Network installers need a shielded RJ45 jack module for 10 Gbit/s links in offices and data rooms. It clips into standard keystone openings in patch panels and wall boxes. They fit hundreds a day, often up a ladder, so they want to wire each jack by hand without a special tool. They must also be able to reopen it with tweezers or pliers after a wiring mistake. A finger on the jack must free it from the panel.

The cable's braid must connect to the plug's shell and to the panel. Some sites add an earth lead with a 2.8 mm push-on receptacle. Ports may stand unused for months and must stay free of dust.

The maker is a connector factory with hand assembly benches. Parts must leave their tools needing no machining.

| Target | Value |
|---|---|
| Volume | 500,000 a year |
| Factory cost | 3 euros at most |
| Panel (fixed) | hole 14.8 × 19.3 mm, sheet 1.5 to 2.0 mm |
| Port (fixed) | IEC 60603-7, plug 11.68 × 6.6 mm, contacts at 1.02 mm |
| Port face to rear end | 40 mm at most |
| Width behind panel | 17 mm at most |
| Mass | 22 g at most |
| Cable | 5 to 8.5 mm across |
| Cores | copper 0.40 to 0.65 mm, insulated 1.0 to 1.6 mm |
| Hand force to terminate | 100 N at most |
| Pull on latched plug | 75 N |
| Contact force | 0.98 N at least |
| Matings | 750 |
| Near-end crosstalk (Cat 6A) | 54, 46, 34 dB at 100, 250, 500 MHz |
| Far-end crosstalk | 43 dB at 100 MHz |
| Contacts to shield | 1,000 V |
| Surroundings | dry rooms, −20 to +70 °C |
| Plastics | UL 94 V-0 |

# The design

## 1.3 mm on each side of the port

The hole is 14.8 mm wide, so I make the body 14.5 mm. The port needs 11.9 mm for an 11.68 mm plug. That leaves (14.5 − 11.9) / 2 = 1.3 mm a side for the wall, the shield and a spring that touches the plug's shell. This settles the shell's material.

The second hard case is termination. I estimate 25 N to drive one core into a slotted blade, so 200 N for eight, and 260 N with the thickest copper. Both figures are still to be tested. The hand may give only 100 N.

| Choice | Option | At the brief's limits | Result |
|---|---|---|---|
| Shell | moulded body in a sheet shield | 0.9 + 0.3 mm leaves 0.1 mm for a 0.2 mm spring | loses |
| | cast metal, shield and body in one | 0.85 mm wall leaves 0.45 mm | chosen |
| Driving the wires | cap pushed by thumb | 200 N | loses |
| | one hinged lever | 200 × 8 / 12 = 133 N | loses |
| | two levers squeezed together | 100 × 8 / 12 = 67 N each | chosen |
| Cable grip | cable tie | needs cutting, can't be reopened | loses |
| | gland nut | must be threaded on before wiring | loses |
| | ratchet lever swung round the cable | works after wiring, reopens | chosen |
| Lines | contacts and blades in one strip | a crosstalk change needs new tools | loses |
| | circuit board between them | a change needs new artwork only | chosen |

## Two wings that press the wires home

The rear shell is two wings, hinged at y = 14.2 mm behind the port's face and 7.7 mm above and below the axis. An inner wall in each, 0.9 mm thick, pushes a wire manager forward over its last 2.5 mm or so. The wall bears at most about 8 mm from the pivot's height, while fingers press the ribs, which centre 12 mm behind the pivot. Those are the levers in the table.

The cost aim decides the pivots. Each wing has two cast pins, 1.6 mm across, which drop into open slots in the housing. The slots are then staked shut, so there are no separate pins.

The lower wing's rear wall continues as two tongues, 0.65 mm thick and 11 mm long. Their hooks snap about 0.5 mm over ledges in the upper wing. Two windows let tweezers press them free. The inner walls meet in a scarf, so the ledges can't slide off the hooks.

Each blade is 0.35 mm bronze with a 0.28 mm slot, narrower than the thinnest copper by 0.12 mm. Plastic towers back the tines after less than 0.1 mm of spread a side.

## A grip for 5 to 8.5 mm cable

A nylon clamp turns on a pin beside the cable and lifts a zinc saddle, which presses the folded braid against a jaw. One part of the sequence thus gives strain relief and shield contact. Each tooth turns the clamp 4.7°, and at 6.3 mm from the pin that lifts the saddle 6.3 × sin 4.7° = 0.5 mm. Eight teeth leave room from 4.55 to about 8.3 mm. The clamp is only 3.4 mm wide along the cable, which helps the 40 mm length.

## Springs for plug and shield

The eight contacts are 0.5 mm bronze wire, folded towards the port's front and sloping back into a comb. I estimate 1.04 to 2.1 N over the plug's tolerance, with up to 830 MPa, so the wire must be spring temper of about 1,000 MPa. Gold on nickel serves the 750 matings.

Two strip springs carry the shield current. A leaf on each presses the plug's shell, with 0.14 mm of deflection when the plug is centred. Two fingers reach back to the wings, and the heels are clamped on the housing.

## Crosstalk set on the board

Pair 3-6 straddles pair 4-5 in every plug, and the plug's coupling must be cancelled. Contacts 2 and 3, 4 and 5, 6 and 7 cross behind their folds. The four-layer board then adds two stages of overlapping copper, one at the contacts and one at the blades.

## Holding the panel

A fixed lug and a stop form a 2.1 mm groove for sheet up to 2.0 mm. Above, a separate nylon latch seats 11.3 + 8.4 = 19.7 mm from the groove's floor. The 19.3 mm hole therefore keeps it bent by 0.4 mm, which takes up the play in height. Cast metal could not flex this far, so the latch is its own piece.

## Pieces at 500,000 a year

| Piece (count) | Material | Process | What it asks |
|---|---|---|---|
| Housing, wings, saddle (1 each) | zinc, nickel plated | die casting | 0.6° draft, thin walls, no undercut without a slide |
| Cable clamp (1) | PA6-GF30 V0 | moulding | one flat profile; glass resists creep under lasting load |
| Mounting latch (1) | PA6 V0 | moulding | even arm with ribs; gate away from the flexing root |
| Carrier, terminal block (1 each) | PA6 V0 | moulding | slots along the pull |
| Wire manager (1) | PC V0 | moulding | two slides for the wire slots |
| Dust cover (1) | PC-ABS V0 | moulding | legs along the pull |
| Contacts (8, three shapes) | phosphor bronze, gold on nickel | wire forming | inner bend radius of two wire diameters |
| Blades (8) | phosphor bronze, tinned | progressive die | slot 0.8 of the thickness |
| Shield springs (2) | phosphor bronze, nickel plated | progressive die | shallow bends |
| Circuit board (1) | FR4, 1.6 mm | etched in panels | plated holes |

Bare boards, wire, strip and resin are bought in.

## Order of assembly

1. Slide carrier and board onto the eight contacts in a jig; solder them on the board's bare back.
2. Press in the blades and push the terminal block over them.
3. Lay the latch and shield springs on this insert and push it into the housing until its barbs snap into the side windows.
4. Test continuity and 1,000 V. Set the manager on.
5. Put the saddle in the lower wing and stake two lugs of the wing over its shoulders.
6. Drop in both wings and stake the housing over their pins.
7. Clip on the clamp and fit the cover.

## Check against the brief

| Target | Verdict |
|---|---|
| Volume | served by castings, mouldings and strip parts that leave their tools finished; line rate to be tested |
| Cost | not costed, so pieces and bench time must be priced before tooling; cast pins, snap joints and castings that are shield and body in one serve it |
| Panel | fit met for 1.5 to 2.0 mm sheet, with 0.1 to 0.6 mm of play front to back; finger release to be tested |
| Port | met: 11.9 × 6.85 mm, eight contacts at 1.02 mm |
| Length | met: 36.2 mm, to the earth tab's end |
| Width | met: 15.4 mm, over the clamp's eye and the arch |
| Mass | not shown: about 20 g against 22 g, with wing sides of 0.75 mm; the pieces' volumes must be summed |
| Cable | 5 mm is squeezed 0.45 mm, 8.5 mm about 0.2 mm plus its folded braid; grip to be tested |
| Cores | to be tested; 0.65 mm copper sets the tines, so a thinner wire should not follow it |
| Hand force | to be tested; I estimate 130 × 8 / 12 = 87 N with the thickest copper, which leaves 13 N for friction, and otherwise 67 N before friction. Ribs centred 10 mm behind the pivot would ask 130 × 8 / 10 = 104 N, so they sit at 12 mm, five on the upper wing and three on the shorter lower one |
| Plug pull | shoulders carry 75 / (2 × 1.6 × 2.1) = 11 MPa in shear; latch and panel to be tested |
| Contact force | to be tested; lowest estimate 1.04 N |
| Matings | to be tested |
| Near-end crosstalk | missed on estimate: 44 dB at 250 MHz and 31 dB at 500 MHz in the worst cases; 100 MHz is still to be calculated |
| Far-end crosstalk | missed on estimate: 40.5 dB |
| 1,000 V | to be tested on every jack |
| Surroundings | to be tested, chiefly clamp creep at 70 °C; nothing seals |
| Plastics | all V-0 grades, but each must be listed so at its thinnest wall, about 0.3 mm between the blades' slots in the terminal block |
| Braid to plug and panel | to be tested: the springs touch the plug, and the latch's bend presses the groove's zinc floor on the panel's edge, which must be bare metal; the push left after the latch creeps has to be worked out |
| Earth lead | to be tested; the tab is 2.8 × 0.8 mm, the width the receptacle is made for, as one of 2.6 mm would leave it 0.2 mm of play; only about 5 mm of the tab stands free, so the receptacle's hold must be tried before tooling |
| Dust | to be tested; a cover spans the unused port. It is lifted by one nail pocket at its upper edge, about 0.5 mm clear of the port, as a pocket at the lower edge would open into the latch slot |

The board's copper must be trimmed on first articles before the jack is sold as Cat 6A. If that is not enough, compensation has to move to the contacts' tips. The model shows the board without its copper, whose layout still has to be worked out.

Reopening is the other weak spot. A hook needs about 4 N to snap home, so its tongue's root sees 4 × 11 / (2.54 × 0.65² / 6) = 246 MPa, above cast zinc's yield of about 220 MPa. Pressing it free through the window takes more, about 13 N by estimate, and sets the tongue slightly the first time: 13 × 5 / (2.54 × 0.65² / 6) = 363 MPa. Shallower hooks or thinner tongues must bring both figures below yield. It is meant for a few openings, not daily use, and even those are to be tested. A six-way telephone plug would also bend contacts 1 and 8 for good. This stays open: the buyer must be asked whether such plugs will be used, and if so those contacts need more spring length.

design.py (build123d, millimetres) builds the pieces and their assembly, and ends with product, the parts list, where each made piece names the folder of its shop programs. Its other words: bodies: what moves as one, the first standing still; joins: how the copies of a body hold; joints: a tree, each at 0 in the pose drawn; after: joints that move first; holds_by: the pair that keeps a setting, or hand, or load; flexible: thin and springy; stops: copies that meet at the end of a range; followers: pushed along until they touch; order: each copy with the way it comes from, and how far; show: about six seconds of the product at work; stands: false if it is held, hung or bolted down; mounted: what a wall, door or bench holds; set: formed after fitting; comes_out: pulls right out; bends: pressed aside as the other moves; part_of: the larger machine; limbs: a latch, tab or flap that bends as part of its piece; yearly: how many are made in a year; spec: the ratings, loads, sizes and flows of such a product; turn: leaves its place by turning; tools: tool points with their payload.

FILE: design.py
"""Shielded Cat 6A keystone jack. The large pieces are drawn about the cable's axis (y), from the front face."""
from math import cos, radians, sin, tan

from build123d import *


# Outside
width, nose_h, height, depth = 14.5, 16, 18.4, 35.9
side, nose, top = width / 2, nose_h / 2, height / 2
edge_r, corner_r, draft, gap = 0.4, 0.3, 0.6, 0.1
slope = tan(radians(draft))

# Port: RJ45, IEC 60603-7
port_w, port_top, port_floor = 11.9, 2.7, -4.15
notch_w, notch_z, key_w, key_z = 6.3, -5.7, 4.1, -7.3
front_wall, shoulder_y, plug_stop, stop_back, stop_top = 1.6, 2.1, 8.2, 9, -2.2
plug_w, contact_pitch = 11.68, 1.02

# Latch and lug: keystone hole, 14.8 x 19.3, in sheet of 1.5 to 2
panel_front, panel_back, panel_hole, lug_w, lug_tip = 8.6, 10.7, 19.3, 8.4, 6
latch_w, latch_notch, latch_rib, latch_ridge, latch_tip, latch_back = 9.8, 4.2, 0.8, 0.7, 6, 18.4
latch_seat, latch_root, latch_knee = panel_hole - nose, 9.9, 12.5
latch_under = latch_seat - 1.35
latch_t, latch_post, latch_toe, latch_preload = 1, 17.3, 12.8, 0.4

# Housing
housing_end, cheek_x, cheek_z, cheek_top = 18.45, 6.3, 6.2, 9.1
channel = latch_w / 2 + gap / 2
window_y, window_end, window_h = 12.7, 14.2, 4.6
room_x, room_z, carrier_x, core_wall = 6.4, 7.15, 4.9, 0.9

# Wings
wing_wall, wing_roof, lower_wall, roof_edge, scoop_r = 0.75, 0.9, 0.65, 18.85, 45
lobe_y, lobe_z, step_y, step_z = 12.4, 6.3, 16.1, 2.9
seam_end, lower_end, upper_end, leg_x, leg_z = 27.6, 29.2, 31.3, 4.7, -7
inside, leg_y = side - wing_wall, lower_end + gap
pivot_y, pivot_z, pivot_d, pivot_x = 14.2, 7.7, 1.6, 5.65
pusher_y, pusher_t, cable_r = 25, 0.9, 4.6
scarf, tang_w, tang_out, tang_t = 0.42, 0.6, 0.65, 0.45
grip_y, grip_pitch, grip_w, grip_l, grip_flare, grip_depth, grips = pivot_y + 12, 1.5, 0.8, 7.8, 0.4, 0.15, 5
release_x, release_w, release_z, release_h = 5.8, 1.3, -4.15, 2.35
hook_x, hook_root, hook_z, hook_h, hook_out, hook_play = 5.95, -8, 3, 1.3, 0.55, 0.08
arch_x, arch_t, arch_top, arch_r, bore_r, bore_z = 7.45, 0.75, 5.3, 4.9, 3.7, 1
arch_y = depth - arch_t
tab_x, tab_w, tab_z, tab_t, neck_w, bar_z = -1.1, 2.8, 6.5, 0.8, 5.2, 0.1
jaw_z, jaw_l = 3.6, 2.2

# Cable clamp and saddle, for cable of 5 to 8.5; the clamp's radii and angles are about its pin
pin_x, pin_z, pin_d = -6.3, -0.7, 1.6
clamp_y, clamp_w, clamp_t = upper_end + 0.2, 3.4, 1.6
cradle_r, cradle_z = 4.3, 1.7
hairpin_r, back_r, arm_r, root_r, tooth_r, tab_r, hairpin_end = 10.5, 11.5, 12.05, 12.75, 13.2, 13.7, 35
knob_r, knob_at, knob_d = 11.5, -15, 1.6
tooth_at, tooth_pitch, tooth_land, tooth_hook, teeth = 8, 4.7, 1.1, 1.6, 8
eye_r, mouth_w, mouth_at, lip_at, pin_flats = 1.65, 1.45, 235, 1.1, 1.5
saddle_r, saddle_t, saddle_arc, saddle_drop, flange_w, flange_h = 4.25, 0.65, 50, 4.3, 8.4, 0.6
keel_r, keel_h = 1.1, 1
saddle_z = cradle_z - cradle_r + keel_h + saddle_r
saddle_edge = saddle_r * sin(radians(saddle_arc)), saddle_z - saddle_r * cos(radians(saddle_arc))
guide_z, guide_h, heel_h, guide_w, guide_t = wing_roof - top + saddle_drop, 8.1, 1.3, 0.95, 1.8

# Dust cover
cover_w, cover_top, cover_bottom, cover_t, cover_rim, cover_band = 13.6, 5.1, -7.4, 1.8, 1, 6.4
nail_w, nail_h, nail_depth = 5, 1.8, 0.65
cover_leg = 6

# Contacts. Behind the fold, 2 and 3, 4 and 5, 6 and 7 cross, which reverses their crosstalk
wire_d, leg_angle, tip_y = 0.5, 27, 9
fold_r, fold_y, crown_z, comb_top = 1.25, 4.6, 5.9, 3.2
jogs = {"Outer": (0, 4.6, 5.3, 7.7), "Even": (0.65, 3.8, 5.3, 7.7), "Odd": (-0.65, 5.2, 6.2, 8.2)}  # to x and z, from y to y
contact_kinds = ["Outer", *["Even", "Odd"] * 3, "Outer"]
contact_xs = [(i - 3.5) * contact_pitch for i in range(8)]
contact_tails = [(x + jogs[kind][0], jogs[kind][1]) for x, kind in zip(contact_xs, contact_kinds)]

# Shield springs
leaf_w, leaf_t, leaf_r, leaf_crest, leaf_rise = 2, 0.2, 0.6, 5, 0.5
leaf_lift, finger_z, finger_w, finger_root, finger_crest, finger_out = 0.2, 2.4, 1.2, 2, 17.4, 0.55

# Board, terminals and wire manager
board_y, board_t, tail_out, contact_hole, idc_hole = 10.2, 1.6, 0.6, 0.7, 1
board_back = board_y + board_t
board_x, board_z, board_corner, tongue_x, tongue_z = 5.3, cheek_z - gap, 1.5, carrier_x - gap, room_z - gap / 2
idc_x, idc_z, idc_pitch, idc_w, idc_t, idc_l, idc_slot = 3.4, -0.75, 2.5, 2, 0.35, 10.9, 0.28
idc_root, idc_mouth, idc_tail, needle_w, needle_ends, funnel = 6.8, 0.7, 1.1, 0.35, (-1, 0.4), 0.25
idc_zs = [idc_z + (1.5 - i) * idc_pitch for i in range(4)]
idc_places = [(x, z) for x in (-idc_x, idc_x) for z in idc_zs]
block_x, block_z, gate_notch = room_x - gap, cheek_z + (housing_end - stop_back) * slope, 3
base_back, tower_w, tower_l, tower_end, skirt_t, rib_w, barb = 19.5, 1.9, 10.8, 22.85, 0.7, 6, 0.45
wire_slot, wire_neck, wire_tail, seat_y, wire_y = 1.5, 1.2, 0.9, 20.6, 21.9  # for cores of 1 to 1.6
manager_w, manager_h, manager_t, manager_plate = 10.9, 14.6, 1.1, 2
manager_front, manager_back = base_back + gap, pusher_y - gap / 2


def front(y):
    """A plane (x, z) at y that faces the port."""
    return Plane.XZ.offset(-y)


def rear(y):
    """A plane (-x, z) at y that faces the cable."""
    return Plane((0, y, 0), x_dir=(-1, 0, 0), z_dir=(0, 1, 0))


def upright(wire):
    face = Face(wire)
    return face if face.normal_at().Z > 0 else -face


def outline(*corners):
    """A face from its corners, (u, v) or (u, v, radius)."""
    face = upright(Wire.make_polygon([c[:2] for c in corners]))
    for u, v, *radius in corners:
        if radius:
            face = face.fillet_2d(radius[0], [face.vertices().sort_by_distance((u, v, 0))[0]])
    return face


def span(u0, u1, v0, v1):
    """A rectangle between two pairs of edges."""
    return outline((u0, v0), (u1, v0), (u1, v1), (u0, v1))


def polar(r, angle, centre=(0, 0)):
    return centre[0] + r * cos(radians(angle)), centre[1] + r * sin(radians(angle))


def sector(r0, r1, start, end):
    """A piece of a ring about the origin."""
    arcs = [Edge.make_circle(r, start_angle=start, end_angle=end) for r in (r0, r1)]
    return upright(Wire(arcs + [Edge.make_line(polar(r0, a), polar(r1, a)) for a in (start, end)]))


def drafted(plane, face, length, to_size=0):
    """The face extruded from a plane with draft; it has its own size at to_size along the way."""
    if to_size:
        face = upright(face.outer_wire().offset_2d(to_size * slope, Kind.INTERSECTION))
    return plane * Solid.extrude_taper(face, (0, 0, length), draft)


def make_housing(staked=True):
    with BuildPart() as housing:
        with BuildSketch(rear(0)):
            RectangleRounded(width, nose_h, edge_r)
        extrude(amount=step_y - gap)
        fillet(housing.faces().sort_by(Axis.Y)[0].edges(), corner_r)
        with BuildSketch(Plane.YZ.offset(cheek_x)):  # room for the wings' lobes
            add(outline((lobe_y - gap, top), (lobe_y - gap, lobe_z - gap / 2, 1), (step_y - gap, step_z - gap / 2), (step_y - gap, top)))
            mirror(about=Plane.XZ)
        mirror(extrude(amount=1, mode=Mode.SUBTRACT), Plane.YZ, mode=Mode.SUBTRACT)
        with BuildSketch(Plane.YZ):  # roof up to the latch's post, and floor with the panel stop
            add(span(lobe_y, latch_post - gap / 2, cheek_z, nose))
            add(span(panel_back, housing_end, -cheek_top, -cheek_z))
        extrude(amount=channel, both=True)
        with BuildSketch(Plane.XY.offset(-nose - gap)):  # pocket in the floor
            add(span(core_wall - channel, channel - core_wall, panel_back + core_wall, housing_end - core_wall))
            fillet(vertices(), edge_r)
        extrude(amount=-2, mode=Mode.SUBTRACT)
        with BuildSketch(Plane.YZ):  # fixed lug
            add(outline((lug_tip, -nose), (panel_front - 0.7, -cheek_top), (panel_front, -cheek_top), (panel_front, -nose)))
            add(span(panel_front, panel_back, -nose - latch_preload, -nose))  # land that makes the panel bend the latch
        extrude(amount=lug_w / 2, both=True)
        with BuildSketch(Plane.YZ.offset(channel)):  # cheeks that carry the wings
            add(outline((lobe_y, cheek_z), (housing_end, cheek_z), (housing_end, cheek_top), (pivot_y - 0.4, cheek_top, 1), (lobe_y, nose)))
            mirror(about=Plane.XZ)
        mirror(extrude(amount=cheek_x - channel), Plane.YZ)

        with BuildSketch(front(0)):  # name field
            add(span(-port_w / 2, port_w / 2, port_top + 0.9, nose - 0.6))
        extrude(amount=-0.1, mode=Mode.SUBTRACT)
        for w, low, high, end in ((port_w, port_floor, port_top, plug_stop), (notch_w, notch_z, 0, shoulder_y), (key_w, key_z, 0, shoulder_y)):
            add(drafted(rear(0), span(-w / 2, w / 2, low, high), end, end), mode=Mode.SUBTRACT)  # port and latch notch
        for x, low, high, end in (
            (carrier_x, stop_top, room_z, front_wall),  # contact room
            (notch_w / 2 + gap, key_z - gap / 2, 0, shoulder_y),  # channel for the plug's latch
            (room_x, -leaf_w / 2 - 0.15, leaf_w / 2 + 0.15, front_wall),  # grooves for the shield springs
            (room_x, stop_top, 0, plug_stop - 0.5),  # between the plug's stops
            (room_x, port_top + core_wall, cheek_z, front_wall),  # cored out above and below the port
            (room_x, -cheek_z, port_floor - core_wall, shoulder_y + core_wall),
            (room_x, -cheek_z, cheek_z, stop_back),  # carrier, board and terminal block
            (carrier_x, key_z - gap / 2, room_z, stop_back),
        ):
            add(drafted(front(housing_end), span(-x, x, low, high), housing_end - end, housing_end - stop_back), mode=Mode.SUBTRACT)
        with BuildSketch(Plane.YZ):
            add(span(window_y, window_end, -window_h / 2, window_h / 2))
        extrude(amount=side, both=True, mode=Mode.SUBTRACT)
        r = (pivot_d + gap) / 2
        with BuildSketch(Plane.YZ.offset(pivot_x - gap)):  # seats for the wings' pins, cast as open slots
            with Locations((pivot_y, pivot_z)):
                Circle(r)
            if not staked:
                add(span(pivot_y - r, pivot_y + r, pivot_z, top))
            mirror(about=Plane.XZ)
        mirror(extrude(amount=side, mode=Mode.SUBTRACT), Plane.YZ, mode=Mode.SUBTRACT)
        if not staked:
            with BuildSketch(Plane.YZ.offset(pivot_x - gap)):  # pips that are staked into the slots over the pins
                add(span(pivot_y + r, pivot_y + r + 1, cheek_top, cheek_top + 1.1))
                mirror(about=Plane.XZ)
            mirror(extrude(amount=cheek_x - pivot_x + gap), Plane.YZ)
    return housing.part


def wing(end, rear_wall, seam, lap):
    """What both wings share, drawn as the upper one: shell, grip ribs, pusher wall and pivot pins."""
    with BuildPart() as shell:
        add(drafted(Plane.XY, span(-side, side, 0, end), top))
        fillet(shell.edges().filter_by(lambda e: e.center().Y > 1 and e.center().Z > 1), edge_r)
        mirror(about=Plane.XY)
        for y, z in ((end - rear_wall, top - wing_roof), (roof_edge, height)):  # hollow, and the gap between the lobes
            hollow = drafted(Plane.XY.offset(-height), span(-inside, inside, -1, y), height + z, height)
            add(hollow.fillet(corner_r, hollow.edges()), mode=Mode.SUBTRACT)
        with BuildSketch(Plane.YZ):
            add(outline((end + 1, top), (lobe_y, top, 1.5), (lobe_y, lobe_z, 1), (step_y, step_z), (step_y, gap / 2), *seam))
        extrude(amount=width, both=True, mode=Mode.INTERSECT)
        with BuildSketch(rear(step_y)):  # lead-in for the shield springs' fingers
            add(outline((inside - gap, 0), (inside + 0.45, 0), (inside - gap, 1.1)))
            mirror(about=Plane.YZ)
        extrude(amount=housing_end - step_y, mode=Mode.SUBTRACT)

        with BuildSketch(Plane.XY.offset(top)):  # sunk field with grip ribs
            count = grips if end == upper_end else grips - 2  # both sets centre on grip_y, for the fingers' leverage
            first = grip_y - (count - 1) * grip_pitch / 2
            start, flare = first - grip_pitch / 2 - 0.2, grip_flare * 1.5
            add(outline((-grip_l / 2 - 1.2, start), (grip_l / 2 + 1.2, start), (grip_l / 2 + 1.2 + flare, end), (-grip_l / 2 - 1.2 - flare, end)))
            for i in range(count):
                with Locations((0, first + i * grip_pitch)):
                    RectangleRounded(grip_l + i * grip_flare, grip_w, 0.2, mode=Mode.SUBTRACT)
        extrude(amount=-grip_depth, mode=Mode.SUBTRACT)

        with BuildPart():  # the wall that pushes the wire manager home; the two meet in a scarf, so the wings can't slide off the hooks
            with BuildSketch(Plane.YZ):
                z, lean = top - wing_roof / 2, top * slope
                add(outline((pusher_y + lean, gap / 2 - lap), (pusher_y + pusher_t - lean, gap / 2 + lap), (pusher_y + pusher_t, z), (pusher_y, z)))
            extrude(amount=inside + wing_wall / 3, both=True)
            with BuildSketch(front(end)):
                Circle(cable_r)
                add(span(inside - 0.15, side, -1, gap / 2))
                mirror(about=Plane.YZ)
            extrude(amount=end, mode=Mode.SUBTRACT)
        with BuildSketch(Plane.YZ.offset(pivot_x)):  # pins
            with Locations((pivot_y, pivot_z)):
                Circle(pivot_d / 2)
        mirror(extrude(amount=inside - pivot_x), Plane.YZ)
    return shell.part


def cable_arch():
    """The round-topped opening in the upper wing's rear, and the space between its legs."""
    x, z = polar(bore_r, 25)
    with BuildSketch() as arch:
        with BuildLine():
            Polyline((x, bore_z + z), (leg_x, pin_z / 2), (leg_x + gap, -top), (-leg_x - gap, -top), (-leg_x, pin_z / 2), (-x, bore_z + z))
            ThreePointArc((-x, bore_z + z), (0, bore_z + bore_r), (x, bore_z + z))
        make_face()
    return arch.sketch


def release_windows():
    return [span(x - release_w / 2, x + release_w / 2, release_z, release_z + release_h) for x in (-release_x, release_x)]


def hook_pockets():
    return [span(s * (cable_r - 0.3), s * (hook_x + gap), hook_z - hook_play, hook_z + hook_h + 0.2) for s in (-1, 1)]


def ratchet_bar():
    """The bar's lip has the shape of the gap between two teeth."""
    lip = [(tooth_r + 0.08, -3.3), (root_r + 0.05, -0.4), (root_r + 0.05, lip_at), (tooth_r + 0.08, -0.3)]
    lip = [polar(r, tooth_at + a, (pin_x, pin_z)) for r, a in lip]
    return outline(*lip, (lip[0][0] + gap, bar_z + 1.5), (arch_x, bar_z + 1.5), (arch_x, bar_z), (lip[0][0] + gap / 2, bar_z))


def make_upper_wing():
    seam = [(seam_end + gap, gap / 2), (leg_y, seam_end - lower_end + gap / 2), (leg_y + gap, leg_z, 0.5), (upper_end + 1, leg_z)]
    neck = tab_x - neck_w / 2, tab_x + neck_w / 2
    with BuildPart() as upper:
        add(wing(upper_end, upper_end - leg_y, seam, scarf))
        with BuildSketch(Plane((0, upper_end, top), x_dir=(1, 0, 0), z_dir=(0, 1, -1))):  # thumb scoop in the rear edge
            with Locations((0, 0.7 - scoop_r)):
                Circle(scoop_r)
        extrude(amount=3, both=True, mode=Mode.SUBTRACT)
        with BuildPart():  # arch, tied to the rear wall by a neck, the ratchet bar and the clamp's pin
            with BuildSketch(front(depth)):
                crest = arch_top + 0.2
                add(outline((gap - side, pin_z), (arch_x, pin_z), (arch_x - gap / 2, crest, arch_r), (2 * gap - side, crest, arch_r)))
                add(outline((neck[0], arch_top), (neck[1], arch_top), (neck[1] + 0.6, crest + gap), (neck[0] - 0.6, crest + gap)), mode=Mode.SUBTRACT)
                with Locations((pin_x, pin_z)):
                    Circle(pin_d / 2)
            extrude(amount=depth - upper_end + 0.8)
            with BuildPart(mode=Mode.SUBTRACT):
                with BuildSketch(Plane.YZ):
                    lean = (top - pin_z) * slope
                    add(outline((leg_y, -top), (arch_y, -top), (arch_y, pin_z), (arch_y + lean, top), (leg_y, top)))
                    add(outline((depth, pin_z), (depth + 1, pin_z), (depth + 1, top), (depth - lean, top)))
                extrude(amount=width, both=True)
                with BuildSketch(front(arch_y + 0.3)):
                    with Locations((pin_x, pin_z)):  # the clamp's eye clips on over two flats
                        Circle(pin_d / 2)
                        Rectangle(2 * pin_d, pin_flats, mode=Mode.INTERSECT)
                    add(span(*neck, arch_top - 2, top))
                    add(ratchet_bar())
                extrude(amount=arch_y, mode=Mode.SUBTRACT)
        with BuildSketch(front(upper_end - 0.2)):  # earth tab on its rib, in a shallow recess
            add(span(*neck, arch_top + gap, tab_z + tab_t))
        extrude(amount=-1, mode=Mode.SUBTRACT)
        with BuildSketch(Plane.XY.offset(tab_z)):
            left, right = tab_x - tab_w / 2, tab_x + tab_w / 2
            add(outline((left, leg_y + 1), (right, leg_y + 1), (right, depth + 0.3, 0.7), (left, depth + 0.3, 0.7)))
        extrude(amount=tab_t)
        with BuildSketch(front(leg_y + 1)):
            add(span(tab_x - 0.3, tab_x + 0.3, arch_top, tab_z))
        extrude(amount=leg_y + 1 - arch_y)
        with BuildSketch(front(leg_y - 0.5)):
            add(cable_arch())
            add(release_windows())  # the hooks' tongues are pressed in through these to open the wings
        extrude(amount=-depth, mode=Mode.SUBTRACT)
        with BuildSketch(Plane.YZ.offset(neck[1])):  # jaw under the neck, which bites on the braid
            add(outline((upper_end - 0.3, arch_top - 0.3), (upper_end + 0.2, jaw_z, 0.4), (upper_end + jaw_l - 0.2, jaw_z, 0.4), (upper_end + jaw_l + 0.3, arch_top - 0.3)))
        extrude(amount=0.5 - neck_w)

        ledge, floor = hook_z - hook_play, leg_y + hook_out + gap / 2
        ramp = ledge - 1.6
        add(drafted(Plane.XY.offset(-top), span(-hook_x - gap, hook_x + gap, leg_y - 0.5, floor), top + ramp, top + ramp), mode=Mode.SUBTRACT)
        with BuildSketch(Plane.YZ):  # groove and ramp for the hooks
            add(outline((leg_y - 0.5, ramp), (floor, ramp), (leg_y, ledge - 0.3), (leg_y - 0.5, ledge - 0.3)))
        extrude(amount=hook_x + gap, both=True, mode=Mode.SUBTRACT)
        with BuildSketch(front(floor)):  # ledges, cored through the pusher wall; a web beside each keeps the wire manager's track unbroken
            add(hook_pockets())
        extrude(amount=floor - pusher_y, mode=Mode.SUBTRACT)
    return upper.part


def make_lower_wing(staked=True):
    shell = wing(lower_end, lower_wall, [(seam_end, gap / 2), (lower_end + 1, lower_end + 1 - seam_end + gap / 2)], -scarf)
    with BuildPart() as lower:
        add(shell.mirror(Plane.XY))
        with BuildSketch(Plane.YZ.offset(cable_r)):  # the rear wall goes on as two tongues with hooks
            face, tip = lower_end - lower_wall, hook_z + hook_h
            corners = [(face, -2), (lower_end, -2), (lower_end, hook_z), (lower_end + hook_out, hook_z), (lower_end + hook_out, hook_z + 0.25), (lower_end - gap, tip), (face, tip)]
            add(outline(*[(y + z * slope, z) for y, z in corners]))
        mirror(extrude(amount=hook_x - cable_r), Plane.YZ)
        with BuildSketch(front(lower_end + 1)):  # opening for the cable and the saddle, and slits that let the tongues spring
            Circle(cable_r)
            add(span(0, saddle_edge[0] + 0.15, hook_root, 0))
            add(outline((hook_x, hook_root, 0.2), (inside + hook_root * slope, hook_root, 0.2), (inside + top * slope, top), (hook_x - height * slope, top)))
            mirror(about=Plane.YZ)
        extrude(amount=lower_wall + 1.4, mode=Mode.SUBTRACT)
        if staked:  # the inner ends of the scarf are staked over the saddle's shoulders
            wall, z = pusher_y + pusher_t - top * slope, -scarf - gap / 2
            with BuildSketch(Plane.YZ):
                add(span(pusher_y, wall + gap, z, 1))
            extrude(amount=cable_r + tang_w, both=True, mode=Mode.SUBTRACT)
            with BuildSketch(Plane.YZ.offset(cable_r)):
                add(span(wall - 0.2, wall + tang_out, z - tang_t, z))
            mirror(extrude(amount=tang_w), Plane.YZ)
    return lower.part

def make_saddle():
    """Drawn as the shut clamp holds it up."""
    bore, start, end = saddle_r - saddle_t, pusher_y + pusher_t + gap, lower_end - lower_wall - 0.15
    x, heel, shoulder = inside - 0.2, guide_z + heel_h, -scarf - tang_t - 0.3
    with BuildPart() as saddle:
        add(drafted(Plane.XY.offset(heel).rotated((0, 180, 0)), span(-x, x, start, end), heel_h))  # heel, which runs on the rear wall
        chamfer(saddle.edges().group_by(Axis.Z)[0], 0.25)
        with BuildSketch(rear(start)):
            add(span(guide_w / 2 - x, x - guide_w / 2, heel, shoulder))
        extrude(amount=guide_t - gap)
        with BuildSketch(rear(start)):
            add(span(-saddle_edge[0], saddle_edge[0], heel, saddle_edge[1]))
        extrude(amount=end - start)
        arm = drafted(Plane.XY.offset(heel), span(x - guide_w, x, start, start + guide_t), guide_h - heel_h)
        add([arm, arm.mirror(Plane.YZ)])  # arms on the pusher walls, long enough not to cock under the clamp
        chamfer(saddle.edges().group_by(Axis.Z)[-1].filter_by(Axis.X), 0.4)
        with BuildSketch(front(depth)):
            with Locations((0, saddle_z)):
                add(sector(bore - 0.2, saddle_r, 270 - saddle_arc, 270 + saddle_arc))
        extrude(amount=depth - start - 1)
        with BuildSketch(rear(start + 1)):  # keel that stiffens the tongue and bears on the clamp
            with Locations((0, cradle_z - cradle_r + keel_r)):
                Circle(keel_r)
        extrude(amount=arch_y - start - 1)
        with BuildSketch(rear(arch_y)):  # flange at the tongue's end
            lip = saddle_z - bore * cos(radians(saddle_arc))
            with Locations((0, saddle_z)):
                Circle(saddle_r + flange_h)
            add(span(-side, side, -top, lip), mode=Mode.INTERSECT)
            add(span(-flange_w / 2, flange_w / 2, lip - 0.6, lip))
        extrude(amount=arch_t)
        with BuildSketch(rear(start)):
            with Locations((0, saddle_z)):
                Circle(bore)
        extrude(amount=depth - start, mode=Mode.SUBTRACT)
    return saddle.part

def make_clamp():
    """Drawn shut and flat, about its pin."""
    pin_r, centre, head = pin_d / 2, (-pin_x, cradle_z - pin_z), tooth_at + teeth * tooth_pitch
    with BuildPart() as clamp:
        with BuildSketch():
            with Locations(centre):  # cradle under the saddle
                add(sector(cradle_r, cradle_r + clamp_t, 200, 345))
            Circle(back_r, mode=Mode.INTERSECT)
            add(sector(hairpin_r, back_r, 2, hairpin_end))  # up to the tip, and back as the toothed arm
            add(sector(arm_r, root_r, -8, hairpin_end))
            add(outline(polar(hairpin_r, hairpin_end), polar(root_r, hairpin_end), polar(root_r, head - 3), polar(root_r - gap, head - 0.3),
                        (*polar(back_r, head + 1), 0.4)))
            fillet([vertices().sort_by_distance(polar(r, hairpin_end))[0] for r in (back_r, arm_r)], 0.25)
            for a in (tooth_at + i * tooth_pitch for i in range(teeth)):  # hooked, so that the cable's push draws them onto the bar
                add(outline(polar(root_r - gap, a + tooth_hook), polar(tooth_r, a), polar(tooth_r, a + tooth_land), polar(root_r - gap, a + tooth_pitch - 0.3)))
            for start, end in ((-2.5, 1.5), (-8, -5)):  # release tabs
                add(outline(polar(root_r - 0.2, start), (*polar(tab_r, start), 0.25), (*polar(tab_r, end), 0.25), polar(root_r - 0.2, end)))
            with Locations(Pos(*polar(knob_r, knob_at)) * Rot(Z=-50)):  # thumb knob on its stem
                Circle(knob_d / 2)
                Rectangle(knob_d + 0.4, knob_d - 0.4, align=(Align.MAX, Align.CENTER))
            add(outline(polar(eye_r, 68), polar(eye_r, -102), polar(cradle_r + clamp_t, 252, centre),  # shank
                        polar(cradle_r + 0.5, 230, centre), polar(cradle_r, 200, centre)))
            Circle(eye_r)
            Circle(pin_r + gap / 2, mode=Mode.SUBTRACT)
            with Locations(Rot(Z=mouth_at)):  # the eye clips on the pin; its mouth faces away from the load
                half = [(0, mouth_w / 2), (pin_r, mouth_w / 2), (2.4, 1.1)]
                add(outline(*half, *[(u, -v) for u, v in half[::-1]]), mode=Mode.SUBTRACT)
        extrude(amount=clamp_w)
        with BuildSketch():  # ejector's pad
            with Locations(polar(cradle_r + clamp_t / 2, 310, centre)):
                Circle(0.55)
        extrude(amount=gap / 2, mode=Mode.SUBTRACT)
    return clamp.part


def make_latch():
    peak = latch_seat + latch_ridge
    instep = [(y, room_z + (y - stop_back) * slope) for y in (latch_post, latch_toe)]
    sole = [(y, cheek_z - 0.04 + (y - stop_back) * slope) for y in (latch_toe, latch_back)]  # the foot is tight between roof and block
    rib_start, root = (panel_front + 0.8, latch_under), (latch_post, latch_root - latch_t + gap)
    with BuildPart() as latch:
        with BuildSketch(Plane.YZ):
            add(outline((latch_tip, latch_under), rib_start, (latch_knee + 1, top), (*root, 0.4), *instep, *sole,
                        (latch_back, latch_root, 0.9), (latch_knee, latch_seat),
                        (panel_back + 0.2, peak), (panel_back, peak), (panel_back, latch_seat), (panel_front, latch_seat),
                        (panel_front, peak), (panel_front - 0.3, peak), (latch_tip, latch_under + 0.25)))
        extrude(amount=latch_w / 2, both=True)
        with BuildSketch(front(latch_back)):  # the ridges stand at the sides only
            x = latch_notch / 2
            add(outline((-x, latch_seat), (x, latch_seat), (x + 0.4, peak + 0.2), (-x - 0.4, peak + 0.2)))
        extrude(amount=latch_back, mode=Mode.SUBTRACT)
        with BuildSketch(Plane.YZ.offset(latch_rib / 2)):  # two pockets leave three ribs underneath
            add(outline(rib_start, (latch_knee, latch_under - gap), (latch_post - 0.8, top - gap), (latch_post - 0.8, nose), (rib_start[0], nose)))
        mirror(extrude(amount=latch_w / 2 - 1.5 * latch_rib, mode=Mode.SUBTRACT), Plane.YZ, mode=Mode.SUBTRACT)
    return latch.part


def make_dust_cover():
    with BuildPart() as cover:
        with BuildSketch(Plane.YZ):
            add(outline((0, cover_top), (0, cover_bottom), (-cover_rim, cover_bottom, 0.3), (-cover_t, cover_bottom + 2.2, 7),
                        (-cover_t, cover_top - 2.2, 7), (-cover_rim, cover_top, 0.3)))
        extrude(amount=cover_w / 2, both=True)
        fillet(cover.edges().filter_by(lambda e: abs(e.center().X) > cover_w / 2 - gap and e.center().Y < -gap), 0.25)
        with BuildSketch(Plane.XY.offset(cover_bottom)):  # flat band, with a nail grip behind its upper end, clear of the port
            x = cover_band / 2
            add(outline((-x - 1.2, -0.5), (-x, -cover_t, 1), (x, -cover_t, 1), (x + 1.2, -0.5)))
        extrude(amount=cover_top - cover_bottom)
        with BuildSketch(Plane.XY.offset(cover_top)):
            x = nail_w / 2
            add(outline((-x - 0.3, 0), (-x, -nail_depth), (x, -nail_depth), (x + 0.3, 0)))
        extrude(amount=-nail_h, mode=Mode.SUBTRACT)
        leg = drafted(rear(0), span(plug_w / 2 - 1.1, plug_w / 2, port_floor + gap, port_top - gap), cover_leg, leaf_crest)
        add([leg, leg.mirror(Plane.YZ)])  # legs as wide as a plug, which the shield springs grip
        chamfer(cover.edges().group_by(Axis.Y)[-1].filter_by(lambda e: abs(e.center().X) > plug_w / 2 - 0.2), 0.4)
    return cover.part


def contact_corners(kind):
    """The wire from its tail, over the jog and round the fold, to its tip."""
    x, z, jog_y, jog_end = jogs[kind]
    apex = fold_y - fold_r / tan(radians(leg_angle / 2))
    return [(x, board_back + tail_out, z), (x, jog_end, z), (0, jog_y, crown_z), (0, apex, crown_z), (0, tip_y, crown_z - (tip_y - apex) * tan(radians(leg_angle)))]


def make_contact(kind):
    corners = contact_corners(kind)
    with BuildPart() as contact:
        with BuildLine():
            FilletPolyline(*corners, radius=fold_r)
        with BuildSketch(Plane(corners[0], z_dir=(0, -1, 0))):
            Circle(wire_d / 2)
        sweep()
    return contact.part


def board_corners():
    half = [(board_x, -board_z, 0.5), (board_x, board_z - board_corner), (board_x - board_corner, board_z)]
    return half + [(-c[0], *c[1:]) for c in half[::-1]]


def make_carrier():
    cheek, comb_y = room_x - leaf_t + gap / 2, plug_stop + gap
    rest = contact_corners("Odd")[-1][2] - wire_d / 2 * cos(radians(leg_angle))
    with BuildPart() as carrier:
        with BuildSketch(rear(stop_back)):  # plate on the plug's stops; its sides press the shield springs on the housing
            Rectangle(2 * cheek, 2 * board_z)
            add(span(-tongue_x, tongue_x, 0, tongue_z))
        extrude(amount=board_back - stop_back)
        with BuildSketch(rear(board_y)):  # a rim keeps the board's edges from the zinc
            add(outline(*[c[:2] for c in board_corners()]))
            offset(amount=gap, kind=Kind.INTERSECTION)
        extrude(amount=board_t, mode=Mode.SUBTRACT)
        with BuildSketch():  # the sides lead in, and leave the springs' bows free
            add(outline((cheek - 0.3, stop_back), (cheek, stop_back), (cheek, board_y)))
        mirror(extrude(amount=top, both=True, mode=Mode.SUBTRACT), Plane.YZ, mode=Mode.SUBTRACT)
        add(drafted(front(stop_back), span(-tongue_x, tongue_x, cheek_z, tongue_z), stop_back - front_wall - 0.5))  # roof over the contacts
        with BuildSketch(rear(comb_y)):  # comb: the tips rest on the floors of its slots
            add(span(-tongue_x, tongue_x, rest - 0.8, comb_top))
        extrude(amount=stop_back - comb_y)
        with BuildSketch(rear(comb_y)):
            for x in contact_xs:
                add(span(x - wire_d / 2 - gap / 2, x + wire_d / 2 + gap / 2, rest, comb_top - 0.7))
            half = [(4.2, comb_top), (4.2, cheek_z - 1.2), (3, cheek_z)]  # a window lets the contacts spring from the board
            add(outline(*half, *[(-x, z) for x, z in half[::-1]]))
        extrude(amount=board_y - comb_y, mode=Mode.SUBTRACT)
    return carrier.part


def make_board():
    with BuildPart() as board:
        with BuildSketch():
            add(outline(*board_corners()))
            with Locations(*contact_tails):
                Circle(contact_hole / 2, mode=Mode.SUBTRACT)
            with Locations(*idc_places):
                Circle(idc_hole / 2, mode=Mode.SUBTRACT)
        extrude(amount=board_t)
    return board.part


def idc_corners():
    """From the shoulder that stands on the board: tail, blade, and a slot for AWG 26 to 22 whose mouth cuts the insulation."""
    x, slot = idc_w / 2, idc_slot / 2
    half = [(0.25, -board_t), (idc_tail / 2, 0.5 - board_t), (idc_tail / 2, 0), (x, 0), (x, idc_l), (x - 0.25, idc_l), (slot, idc_l - idc_mouth), (slot, idc_root, 0.13)]
    return half + [(-c[0], *c[1:]) for c in half[::-1]]


def make_idc():
    with BuildPart() as idc:
        with BuildSketch():
            add(outline(*idc_corners()))
            SlotArc(Edge.make_line(*[(0, y) for y in needle_ends]), needle_w, mode=Mode.SUBTRACT)  # eye of a press-in tail, IEC 60352-5
        extrude(amount=idc_t)
    return idc.part


def make_terminal_block():
    x, wall, rib_z = block_x, 1.1, idc_z + tower_l / 2 + 0.25
    with BuildPart() as block:
        with BuildSketch(rear(housing_end)):  # base; its lip backs the latch's post
            RectangleRounded(2 * x, manager_h, 0.5)
            add(span(-tongue_x, tongue_x, 0, nose - 0.2))
            add(span(-gate_notch / 2, gate_notch / 2, block_z, nose), mode=Mode.SUBTRACT)  # room for the vestige of the latch's gate
        extrude(amount=base_back - housing_end)
        for face in (span(-x, x, block_z - wall, block_z), span(-x, x, -block_z, 0.75 - block_z), Face.make_rect(wall, 2 * block_z - 0.5)):
            add(drafted(front(housing_end), face, housing_end - board_back))  # two walls and a web stand on the board
        with BuildSketch(rear(board_back)):  # room for the contacts' tails
            add(span(contact_xs[0] - 0.8, contact_xs[-1] + 0.8, comb_top - 0.5, top))
        extrude(amount=tail_out + 0.4, mode=Mode.SUBTRACT)
        with BuildSketch():  # arms with barbs for the housing's windows; their tips stand behind the shield springs
            tip, catch, face = board_back + gap, window_end - gap, x + gap / 2
            add(outline((x - 0.95, housing_end), (x - 0.7, tip), (face, tip), (face, window_y + 0.3), (face + barb, catch - 0.2), (face + barb, catch),
                        (face, catch), (x, housing_end)))
        mirror(extrude(amount=window_h / 2 - gap, both=True), Plane.YZ)
        with Locations((-idc_x, 0, idc_z), (idc_x, 0, idc_z)):
            add(drafted(rear(base_back), Face.make_rect(tower_w, tower_l), tower_end - base_back))
        with BuildSketch(Plane.YZ):  # wire slots with a lead-in
            half = [(base_back, wire_slot / 2), (tower_end - 0.4, wire_slot / 2 + gap / 2), (tower_end, wire_slot / 2 + 0.25)]
            with Locations(*[(0, z) for z in idc_zs]):
                add(outline(*half, *[(y, -v) for y, v in half[::-1]]))
        extrude(amount=x, both=True, mode=Mode.SUBTRACT)
        with Locations(*[(u, 0, z) for u, z in idc_places]):  # slots that back the blades' tines, with funnels
            add(drafted(front(tower_end), Face.make_rect(idc_t + gap, idc_w + gap), tower_end - housing_end, tower_end - housing_end), mode=Mode.SUBTRACT)
            add(rear(housing_end) * Solid.extrude_taper(Face.make_rect(idc_t + 2 * funnel, idc_w + 1.2 * funnel), (0, 0, funnel), 40), mode=Mode.SUBTRACT)
        skirt = drafted(rear(base_back), span(x - skirt_t, x, -board_z, board_z), tower_end - base_back)
        add([skirt, skirt.mirror(Plane.YZ)])  # skirts between the wires' cut ends and the wings
        add(drafted(rear(base_back), span(-rib_w / 2, rib_w / 2, rib_z, rib_z + wall), tower_end - base_back))  # key rib
    return block.part


def make_wire_manager():
    plate = manager_back - manager_plate
    with BuildPart() as manager:
        add(drafted(rear(manager_front), Face.make_rect(manager_w, manager_h), manager_back - manager_front))
        fillet(manager.edges().filter_by(Axis.X).group_by(Axis.Y)[-1], 0.8)  # the wings' walls slide on these edges
        pocket = Pos(0, idc_z) * Face.make_rect(2 * (idc_x + gap) + tower_w, tower_l + 2 * gap)
        for face in (pocket, span(-rib_w / 2 - 0.2, rib_w / 2 + 0.2, 0, top)):  # for the towers, and a notch for the key rib
            add(drafted(rear(manager_front), face, plate - manager_front), mode=Mode.SUBTRACT)
        with BuildSketch(front(manager_back)):  # the pairs come through on both sides of a divider
            with Locations((0, idc_z)):
                RectangleRounded(3.8, 9.6, 1.2)
                Rectangle(manager_w, manager_t, mode=Mode.SUBTRACT)
        extrude(amount=manager_plate, mode=Mode.SUBTRACT)
        with BuildSketch(front(manager_back)):  # an arrow points to the keyed end, the latch's side
            add(outline((-1.1, 4.7), (1.1, 4.7), (0, 6.3)))
        extrude(amount=0.2, mode=Mode.SUBTRACT)
        with BuildSketch(Plane.YZ):  # wire slots: a lead-in, a neck that keeps a thick core in its seat, and a tail that grips a thin one
            with Locations(*[(0, z) for z in idc_zs]):
                half = [(manager_front, wire_slot / 2 + 0.15), (seat_y - 0.5, wire_neck / 2), (seat_y, wire_neck / 2), (seat_y, wire_tail / 2), (wire_y, wire_tail / 2, 0.4)]
                add(outline(*half, *[(c[0], -c[1], *c[2:]) for c in half[::-1]]))
                with Locations((seat_y, 0)):
                    Circle(wire_slot / 2)
        extrude(amount=manager_w, both=True, mode=Mode.SUBTRACT)
        with BuildSketch(front(plate)):  # stuffers, just inside the blades
            with Locations((0, idc_z)), GridLocations(2 * (idc_x - 0.9), idc_pitch, 2, 4):
                Rectangle(manager_t, manager_t)
        extrude(amount=plate - wire_y)
    return manager.part


def spring_lines():
    """The shield spring's middle lines, as (x from the housing's wall, y): the leaf that presses on the plug, and the fingers that press on the wings."""
    leaf = [(0, board_back), (0, board_y), (leaf_rise, leaf_crest), (leaf_lift, front_wall + 0.3)]
    fingers = [(0, stop_back), (0, step_y), (-finger_out, finger_crest), (0.15, housing_end - 0.15)]
    return [[(-rise - leaf_t / 2, y) for rise, y in line] for line in (leaf, fingers)]


def spring_corners():
    """Half the outline of the shield spring's cross bar, heels and fingers, as (z, y)."""
    heel, edge, tip = stop_back + gap / 2, finger_z + finger_root, finger_z + finger_w
    return [(finger_z, board_y + 0.3, 0.3), (finger_z, heel), (edge, heel), (edge, board_back + 1), (tip, step_y - 0.3), (tip, base_back),
            (finger_z, base_back), (finger_z, board_back, 0.15)]


def make_shield_spring():
    def strip(line):
        with BuildSketch() as section:
            with BuildLine():
                FilletPolyline(*line, radius=leaf_r + leaf_t / 2)
            trace(line_width=leaf_t)
        return section.sketch

    leaf, fingers = map(strip, spring_lines())
    with BuildPart() as spring:
        extrude(fingers, amount=top, both=True)
        with BuildSketch(Plane((0, 0, 0), x_dir=(0, 0, 1), z_dir=(-1, 0, 0))):
            add(outline(*spring_corners(), *[(-c[0], *c[1:]) for c in spring_corners()[::-1]]))
        extrude(amount=2, both=True, mode=Mode.INTERSECT)
        extrude(leaf, amount=leaf_w / 2, both=True)
    return spring.part


if __name__ == "__main__":
    axis = Pos(0, 0, top)
    outer, even, odd = make_contact("Outer"), make_contact("Even"), make_contact("Odd")
    idc, leaf = make_idc(), make_shield_spring()
    assembly = Compound(children=[
        axis * make_housing(),  # Housing-1
        axis * make_upper_wing(),  # Upper wing-1
        axis * make_lower_wing(),  # Lower wing-1
        axis * make_saddle(),  # Cable saddle-1
        axis * Pos(pin_x, clamp_y + clamp_w, pin_z) * Rot(X=90) * make_clamp(),  # Cable clamp-1
        axis * make_latch(),  # Mounting latch-1
        axis * make_dust_cover(),  # Dust cover-1
        axis * make_carrier(),  # Contact carrier-1
        *[axis * Pos(x) * outer for x in contact_xs[::7]],  # Outer contact
        *[axis * Pos(x) * even for x in contact_xs[1:7:2]],  # Even contact
        *[axis * Pos(x) * odd for x in contact_xs[2:7:2]],  # Odd contact
        axis * Pos(Y=board_back) * Rot(X=90) * make_board(),  # Circuit board-1
        *[axis * Pos(x - idc_t / 2, board_back, z) * Rot(Y=90) * idc for x, z in idc_places],  # IDC
        axis * make_terminal_block(),  # Terminal block-1
        axis * make_wire_manager(),  # Wire manager-1
        *[axis * Rot(Y=a) * Pos(room_x) * leaf for a in (0, 180)],  # Shield spring
    ])

contacts = [f"{kind} contact-{i + 1}" for kind in jogs for i in range(contact_kinds.count(kind))]
idcs = [f"IDC-{i}" for i in range(1, 9)]
leaves, wings = ["Shield spring-1", "Shield spring-2"], ["Lower wing-1", "Upper wing-1"]
nickel, white = "#cdbfae nickel", "#eeeeec plastic"
clamp_open, upper_open, lower_open, latch_down, hooks_in = 262, 106, 120, 9.5, 4.5
pin = [pin_x, clamp_y, top + pin_z]
hook_knee = hook_root + (hook_z - hook_root) / 3
product = {
    "name": "Shielded Cat 6A keystone jack",
    "yearly": 500000,
    "pieces": {
        "Housing": {"folder": "housing", "material": "zinc", "finish": nickel, "set": True},
        "Upper wing": {"folder": "upper_wing", "material": "zinc", "finish": nickel},
        "Lower wing": {"folder": "lower_wing", "material": "zinc", "finish": nickel, "set": True},
        "Cable saddle": {"folder": "cable_saddle", "material": "zinc", "finish": nickel},
        "Cable clamp": {"folder": "cable_clamp", "material": "PA6-GF30 V0", "finish": "black plastic", "flexible": True},
        "Mounting latch": {"folder": "mounting_latch", "material": "PA6 V0", "finish": white},
        "Dust cover": {"folder": "dust_cover", "material": "PC-ABS V0", "finish": white},
        "Contact carrier": {"folder": "contact_carrier", "material": "PA6 V0", "finish": "black plastic"},
        # the contacts are spring-temper wire and the shield springs spring-temper strip
        "Outer contact": {"folder": "outer_contact", "material": "phosphor bronze", "finish": "gold", "flexible": True},
        "Odd contact": {"folder": "odd_contact", "material": "phosphor bronze", "finish": "gold", "flexible": True},
        "Even contact": {"folder": "even_contact", "material": "phosphor bronze", "finish": "gold", "flexible": True},
        "Circuit board": {"folder": "circuit_board", "material": "FR4", "finish": "green"},
        "IDC": {"folder": "idc", "material": "phosphor bronze", "finish": "tin"},
        "Terminal block": {"folder": "terminal_block", "material": "PA6 V0", "finish": white},
        "Wire manager": {"folder": "wire_manager", "material": "PC V0", "finish": white},
        "Shield spring": {"folder": "shield_spring", "material": "phosphor bronze", "finish": "nickel", "flexible": True},
    },
    "bodies": {"jack": ["Housing-1"], "upper": ["Upper wing-1"], "lower": ["Lower wing-1"], "clamp": ["Cable clamp-1"],
               "saddle": ["Cable saddle-1"], "manager": ["Wire manager-1"], "cover": ["Dust cover-1"]},
    "joins": [["Terminal block-1", "Housing-1", "snap"], *[[tail, "Circuit board-1", "solder"] for tail in contacts],
              *[[tail, "Circuit board-1", "press"] for tail in idcs]],
    "joints": [
        {"name": "cover", "type": "slide", "on": "jack", "moves": "cover", "at": [0, 0, top], "axis": [0, -1, 0], "range": [0, 10], "comes_out": True,
         "holds_by": ["Shield spring-1", "Dust cover-1"]},
        {"name": "upper wing", "type": "hinge", "on": "jack", "moves": "upper", "at": [0, pivot_y, top + pivot_z], "axis": [1, 0, 0], "range": [0, upper_open],
         "after": {"clamp": clamp_open, "hooks": hooks_in}, "holds_by": "hand"},  # free when open; shut, the hooks lock it
        {"name": "lower wing", "type": "hinge", "on": "jack", "moves": "lower", "at": [0, pivot_y, top - pivot_z], "axis": [-1, 0, 0], "range": [0, lower_open],
         "after": {"clamp": clamp_open, "hooks": hooks_in, "upper wing": upper_open}, "holds_by": wings},  # only when shut; open, it hangs free
        {"name": "clamp", "type": "hinge", "on": "upper", "moves": "clamp", "at": pin, "axis": [0, 1, 0], "range": [0, clamp_open],
         "holds_by": ["Cable clamp-1", "Upper wing-1"]},
        {"name": "saddle", "type": "slide", "on": "lower", "moves": "saddle", "at": [0, seam_end, top + guide_z], "axis": [0, 0, -1], "range": [0, saddle_drop]},
        {"name": "manager", "type": "slide", "on": "jack", "moves": "manager", "at": [0, manager_back, top], "axis": [0, 1, 0], "range": [0, 10], "comes_out": True,
         # the wings push it through its last 2.5, and then the wires in the IDCs hold it
         "after": {"clamp": clamp_open, "hooks": hooks_in, "upper wing": upper_open, "lower wing": lower_open}},
    ],
    "stops": [{"joint": "upper wing", "at": upper_open, "between": ["Upper wing-1", "latch"]},  # the latch gives, until the heel meets the housing at 120
              {"joint": "lower wing", "at": lower_open, "between": ["Lower wing-1", "Housing-1"]},
              {"joint": "clamp", "at": clamp_open, "between": ["Cable clamp-1", "Upper wing-1"]},
              {"joint": "saddle", "at": saddle_drop, "between": ["Cable saddle-1", "Lower wing-1"]}],
    "followers": [{"joint": "saddle", "between": ["Cable saddle-1", "Cable clamp-1"], "toward": 1}],
    "limbs": [{"name": "latch", "of": "Mounting latch-1", "box": [[-side, latch_tip - 1, nose], [side, latch_post - gap, height]],
               "at": [0, latch_post - gap, top + latch_root - 0.2], "axis": [1, 0, 0], "range": [0, latch_down]},
              {"name": "hooks", "of": "Lower wing-1", "box": [[-hook_x - gap, lower_end - 1, hook_knee], [hook_x + gap, lower_end + 1, top]],
               "at": [0, lower_end - lower_wall / 2, top + hook_knee], "axis": [1, 0, 0], "range": [0, hooks_in]}],
    "bends": [*[[spring, other] for spring in leaves for other in ("Dust cover-1", *wings)], ["Cable clamp-1", "Upper wing-1"]],

    "order": [
        {"put": ["Housing-1"]},
        {"group": "insert", "steps": [
            {"put": ["Contact carrier-1"]},
            {"put": contacts, "from": [0, -1, 0], "travel": 15},
            {"put": ["Circuit board-1"], "from": [0, 1, 0], "travel": 8},  # the contacts are soldered while its back is bare
            {"put": idcs, "from": [0, 1, 0], "travel": 8},
            {"put": ["Terminal block-1"], "from": [0, 1, 0], "travel": 15},
            {"put": ["Mounting latch-1"], "from": [0, 0, 1], "travel": 8},
            {"put": ["Shield spring-1"], "from": [1, 0, 0], "travel": 5},
            {"put": ["Shield spring-2"], "from": [-1, 0, 0], "travel": 5}]},
        {"put": ["@insert"], "from": [0, 1, 0], "travel": 20},
        {"put": ["Wire manager-1"], "from": [0, 1, 0], "travel": 10},
        {"group": "lower half", "steps": [{"put": ["Cable saddle-1"]}, {"put": ["Lower wing-1"], "from": [0, 0, -1], "travel": 15}]},
        {"put": ["@lower half"], "from": [0, 0, -1], "travel": 20},
        {"put": ["Upper wing-1"], "from": [0, 0, 1], "travel": 20},  # then the housing is staked over the four pins
        {"put": ["Cable clamp-1"], "turn": {"at": pin, "axis": [0, 1, 0], "angle": mouth_at}, "from": [-1, 0, 0], "travel": 8},
        {"put": ["Dust cover-1"], "from": [0, -1, 0], "travel": 10},
    ],
    "show": [
        {"move": {"cover": 10, "clamp": clamp_open}, "seconds": 1.1},
        {"move": {"hooks": hooks_in}, "seconds": 0.1},
        {"move": {"upper wing": 70}, "seconds": 0.6},
        {"move": {"lower wing": 70}, "seconds": 0.6},
        {"move": {"manager": 8}, "seconds": 0.5},
        {"move": {"manager": 2.1}, "seconds": 0.5},
        {"move": {"upper wing": 30, "lower wing": 30}, "seconds": 0.4},
        {"move": {"upper wing": 15, "lower wing": 15, "manager": 0.5}, "seconds": 0.4},  # the wings drive the wires into the IDCs
        {"move": {"upper wing": 5, "lower wing": 0, "manager": 0}, "seconds": 0.3},
        {"move": {"upper wing": 0}, "seconds": 0.15},
        {"move": {"hooks": 0}, "seconds": 0.1},
        {"move": {"clamp": 0}, "seconds": 1},
        {"move": {"latch": latch_down}, "seconds": 0.3},
        {"move": {"latch": 0, "cover": 0}, "seconds": 0.6},
    ],
    "stands": False, "mounted": ["Housing-1"], "part_of": "patch panel",

    "spec": {"size": [width, depth + cover_t, top + latch_seat + latch_ridge], "grams": 20,  # the size leaves out the clamp's eye and the earth tab
             "volts": 57, "watts": 90,  # power over Ethernet that only passes through; the jack's own loss is under 0.1 W
             "loads": [{"on": "Housing-1", "newtons": 75, "way": [0, -1, 0], "at": [key_w / 2 + 0.5, shoulder_y, top + notch_z - 0.5]},  # pull on the plug
                       {"on": "Upper wing-1", "newtons": 100, "way": [0, 0, -1], "at": [0, grip_y, height]}],  # squeezing the wings shut
             "mates": [["Housing-1", "RJ45 jack"], ["Housing-1", "keystone jack"]],
             "swap": {"pull": [0, 1, 0], "grip": "Upper wing-1", "release": "latch", "tools": False},  # it is first rocked off its lug
             "amps": {"Outer contact-1": 0.48, "Odd contact-1": 0.48, "Even contact-1": 0.48, "IDC-1": 0.48}},
}
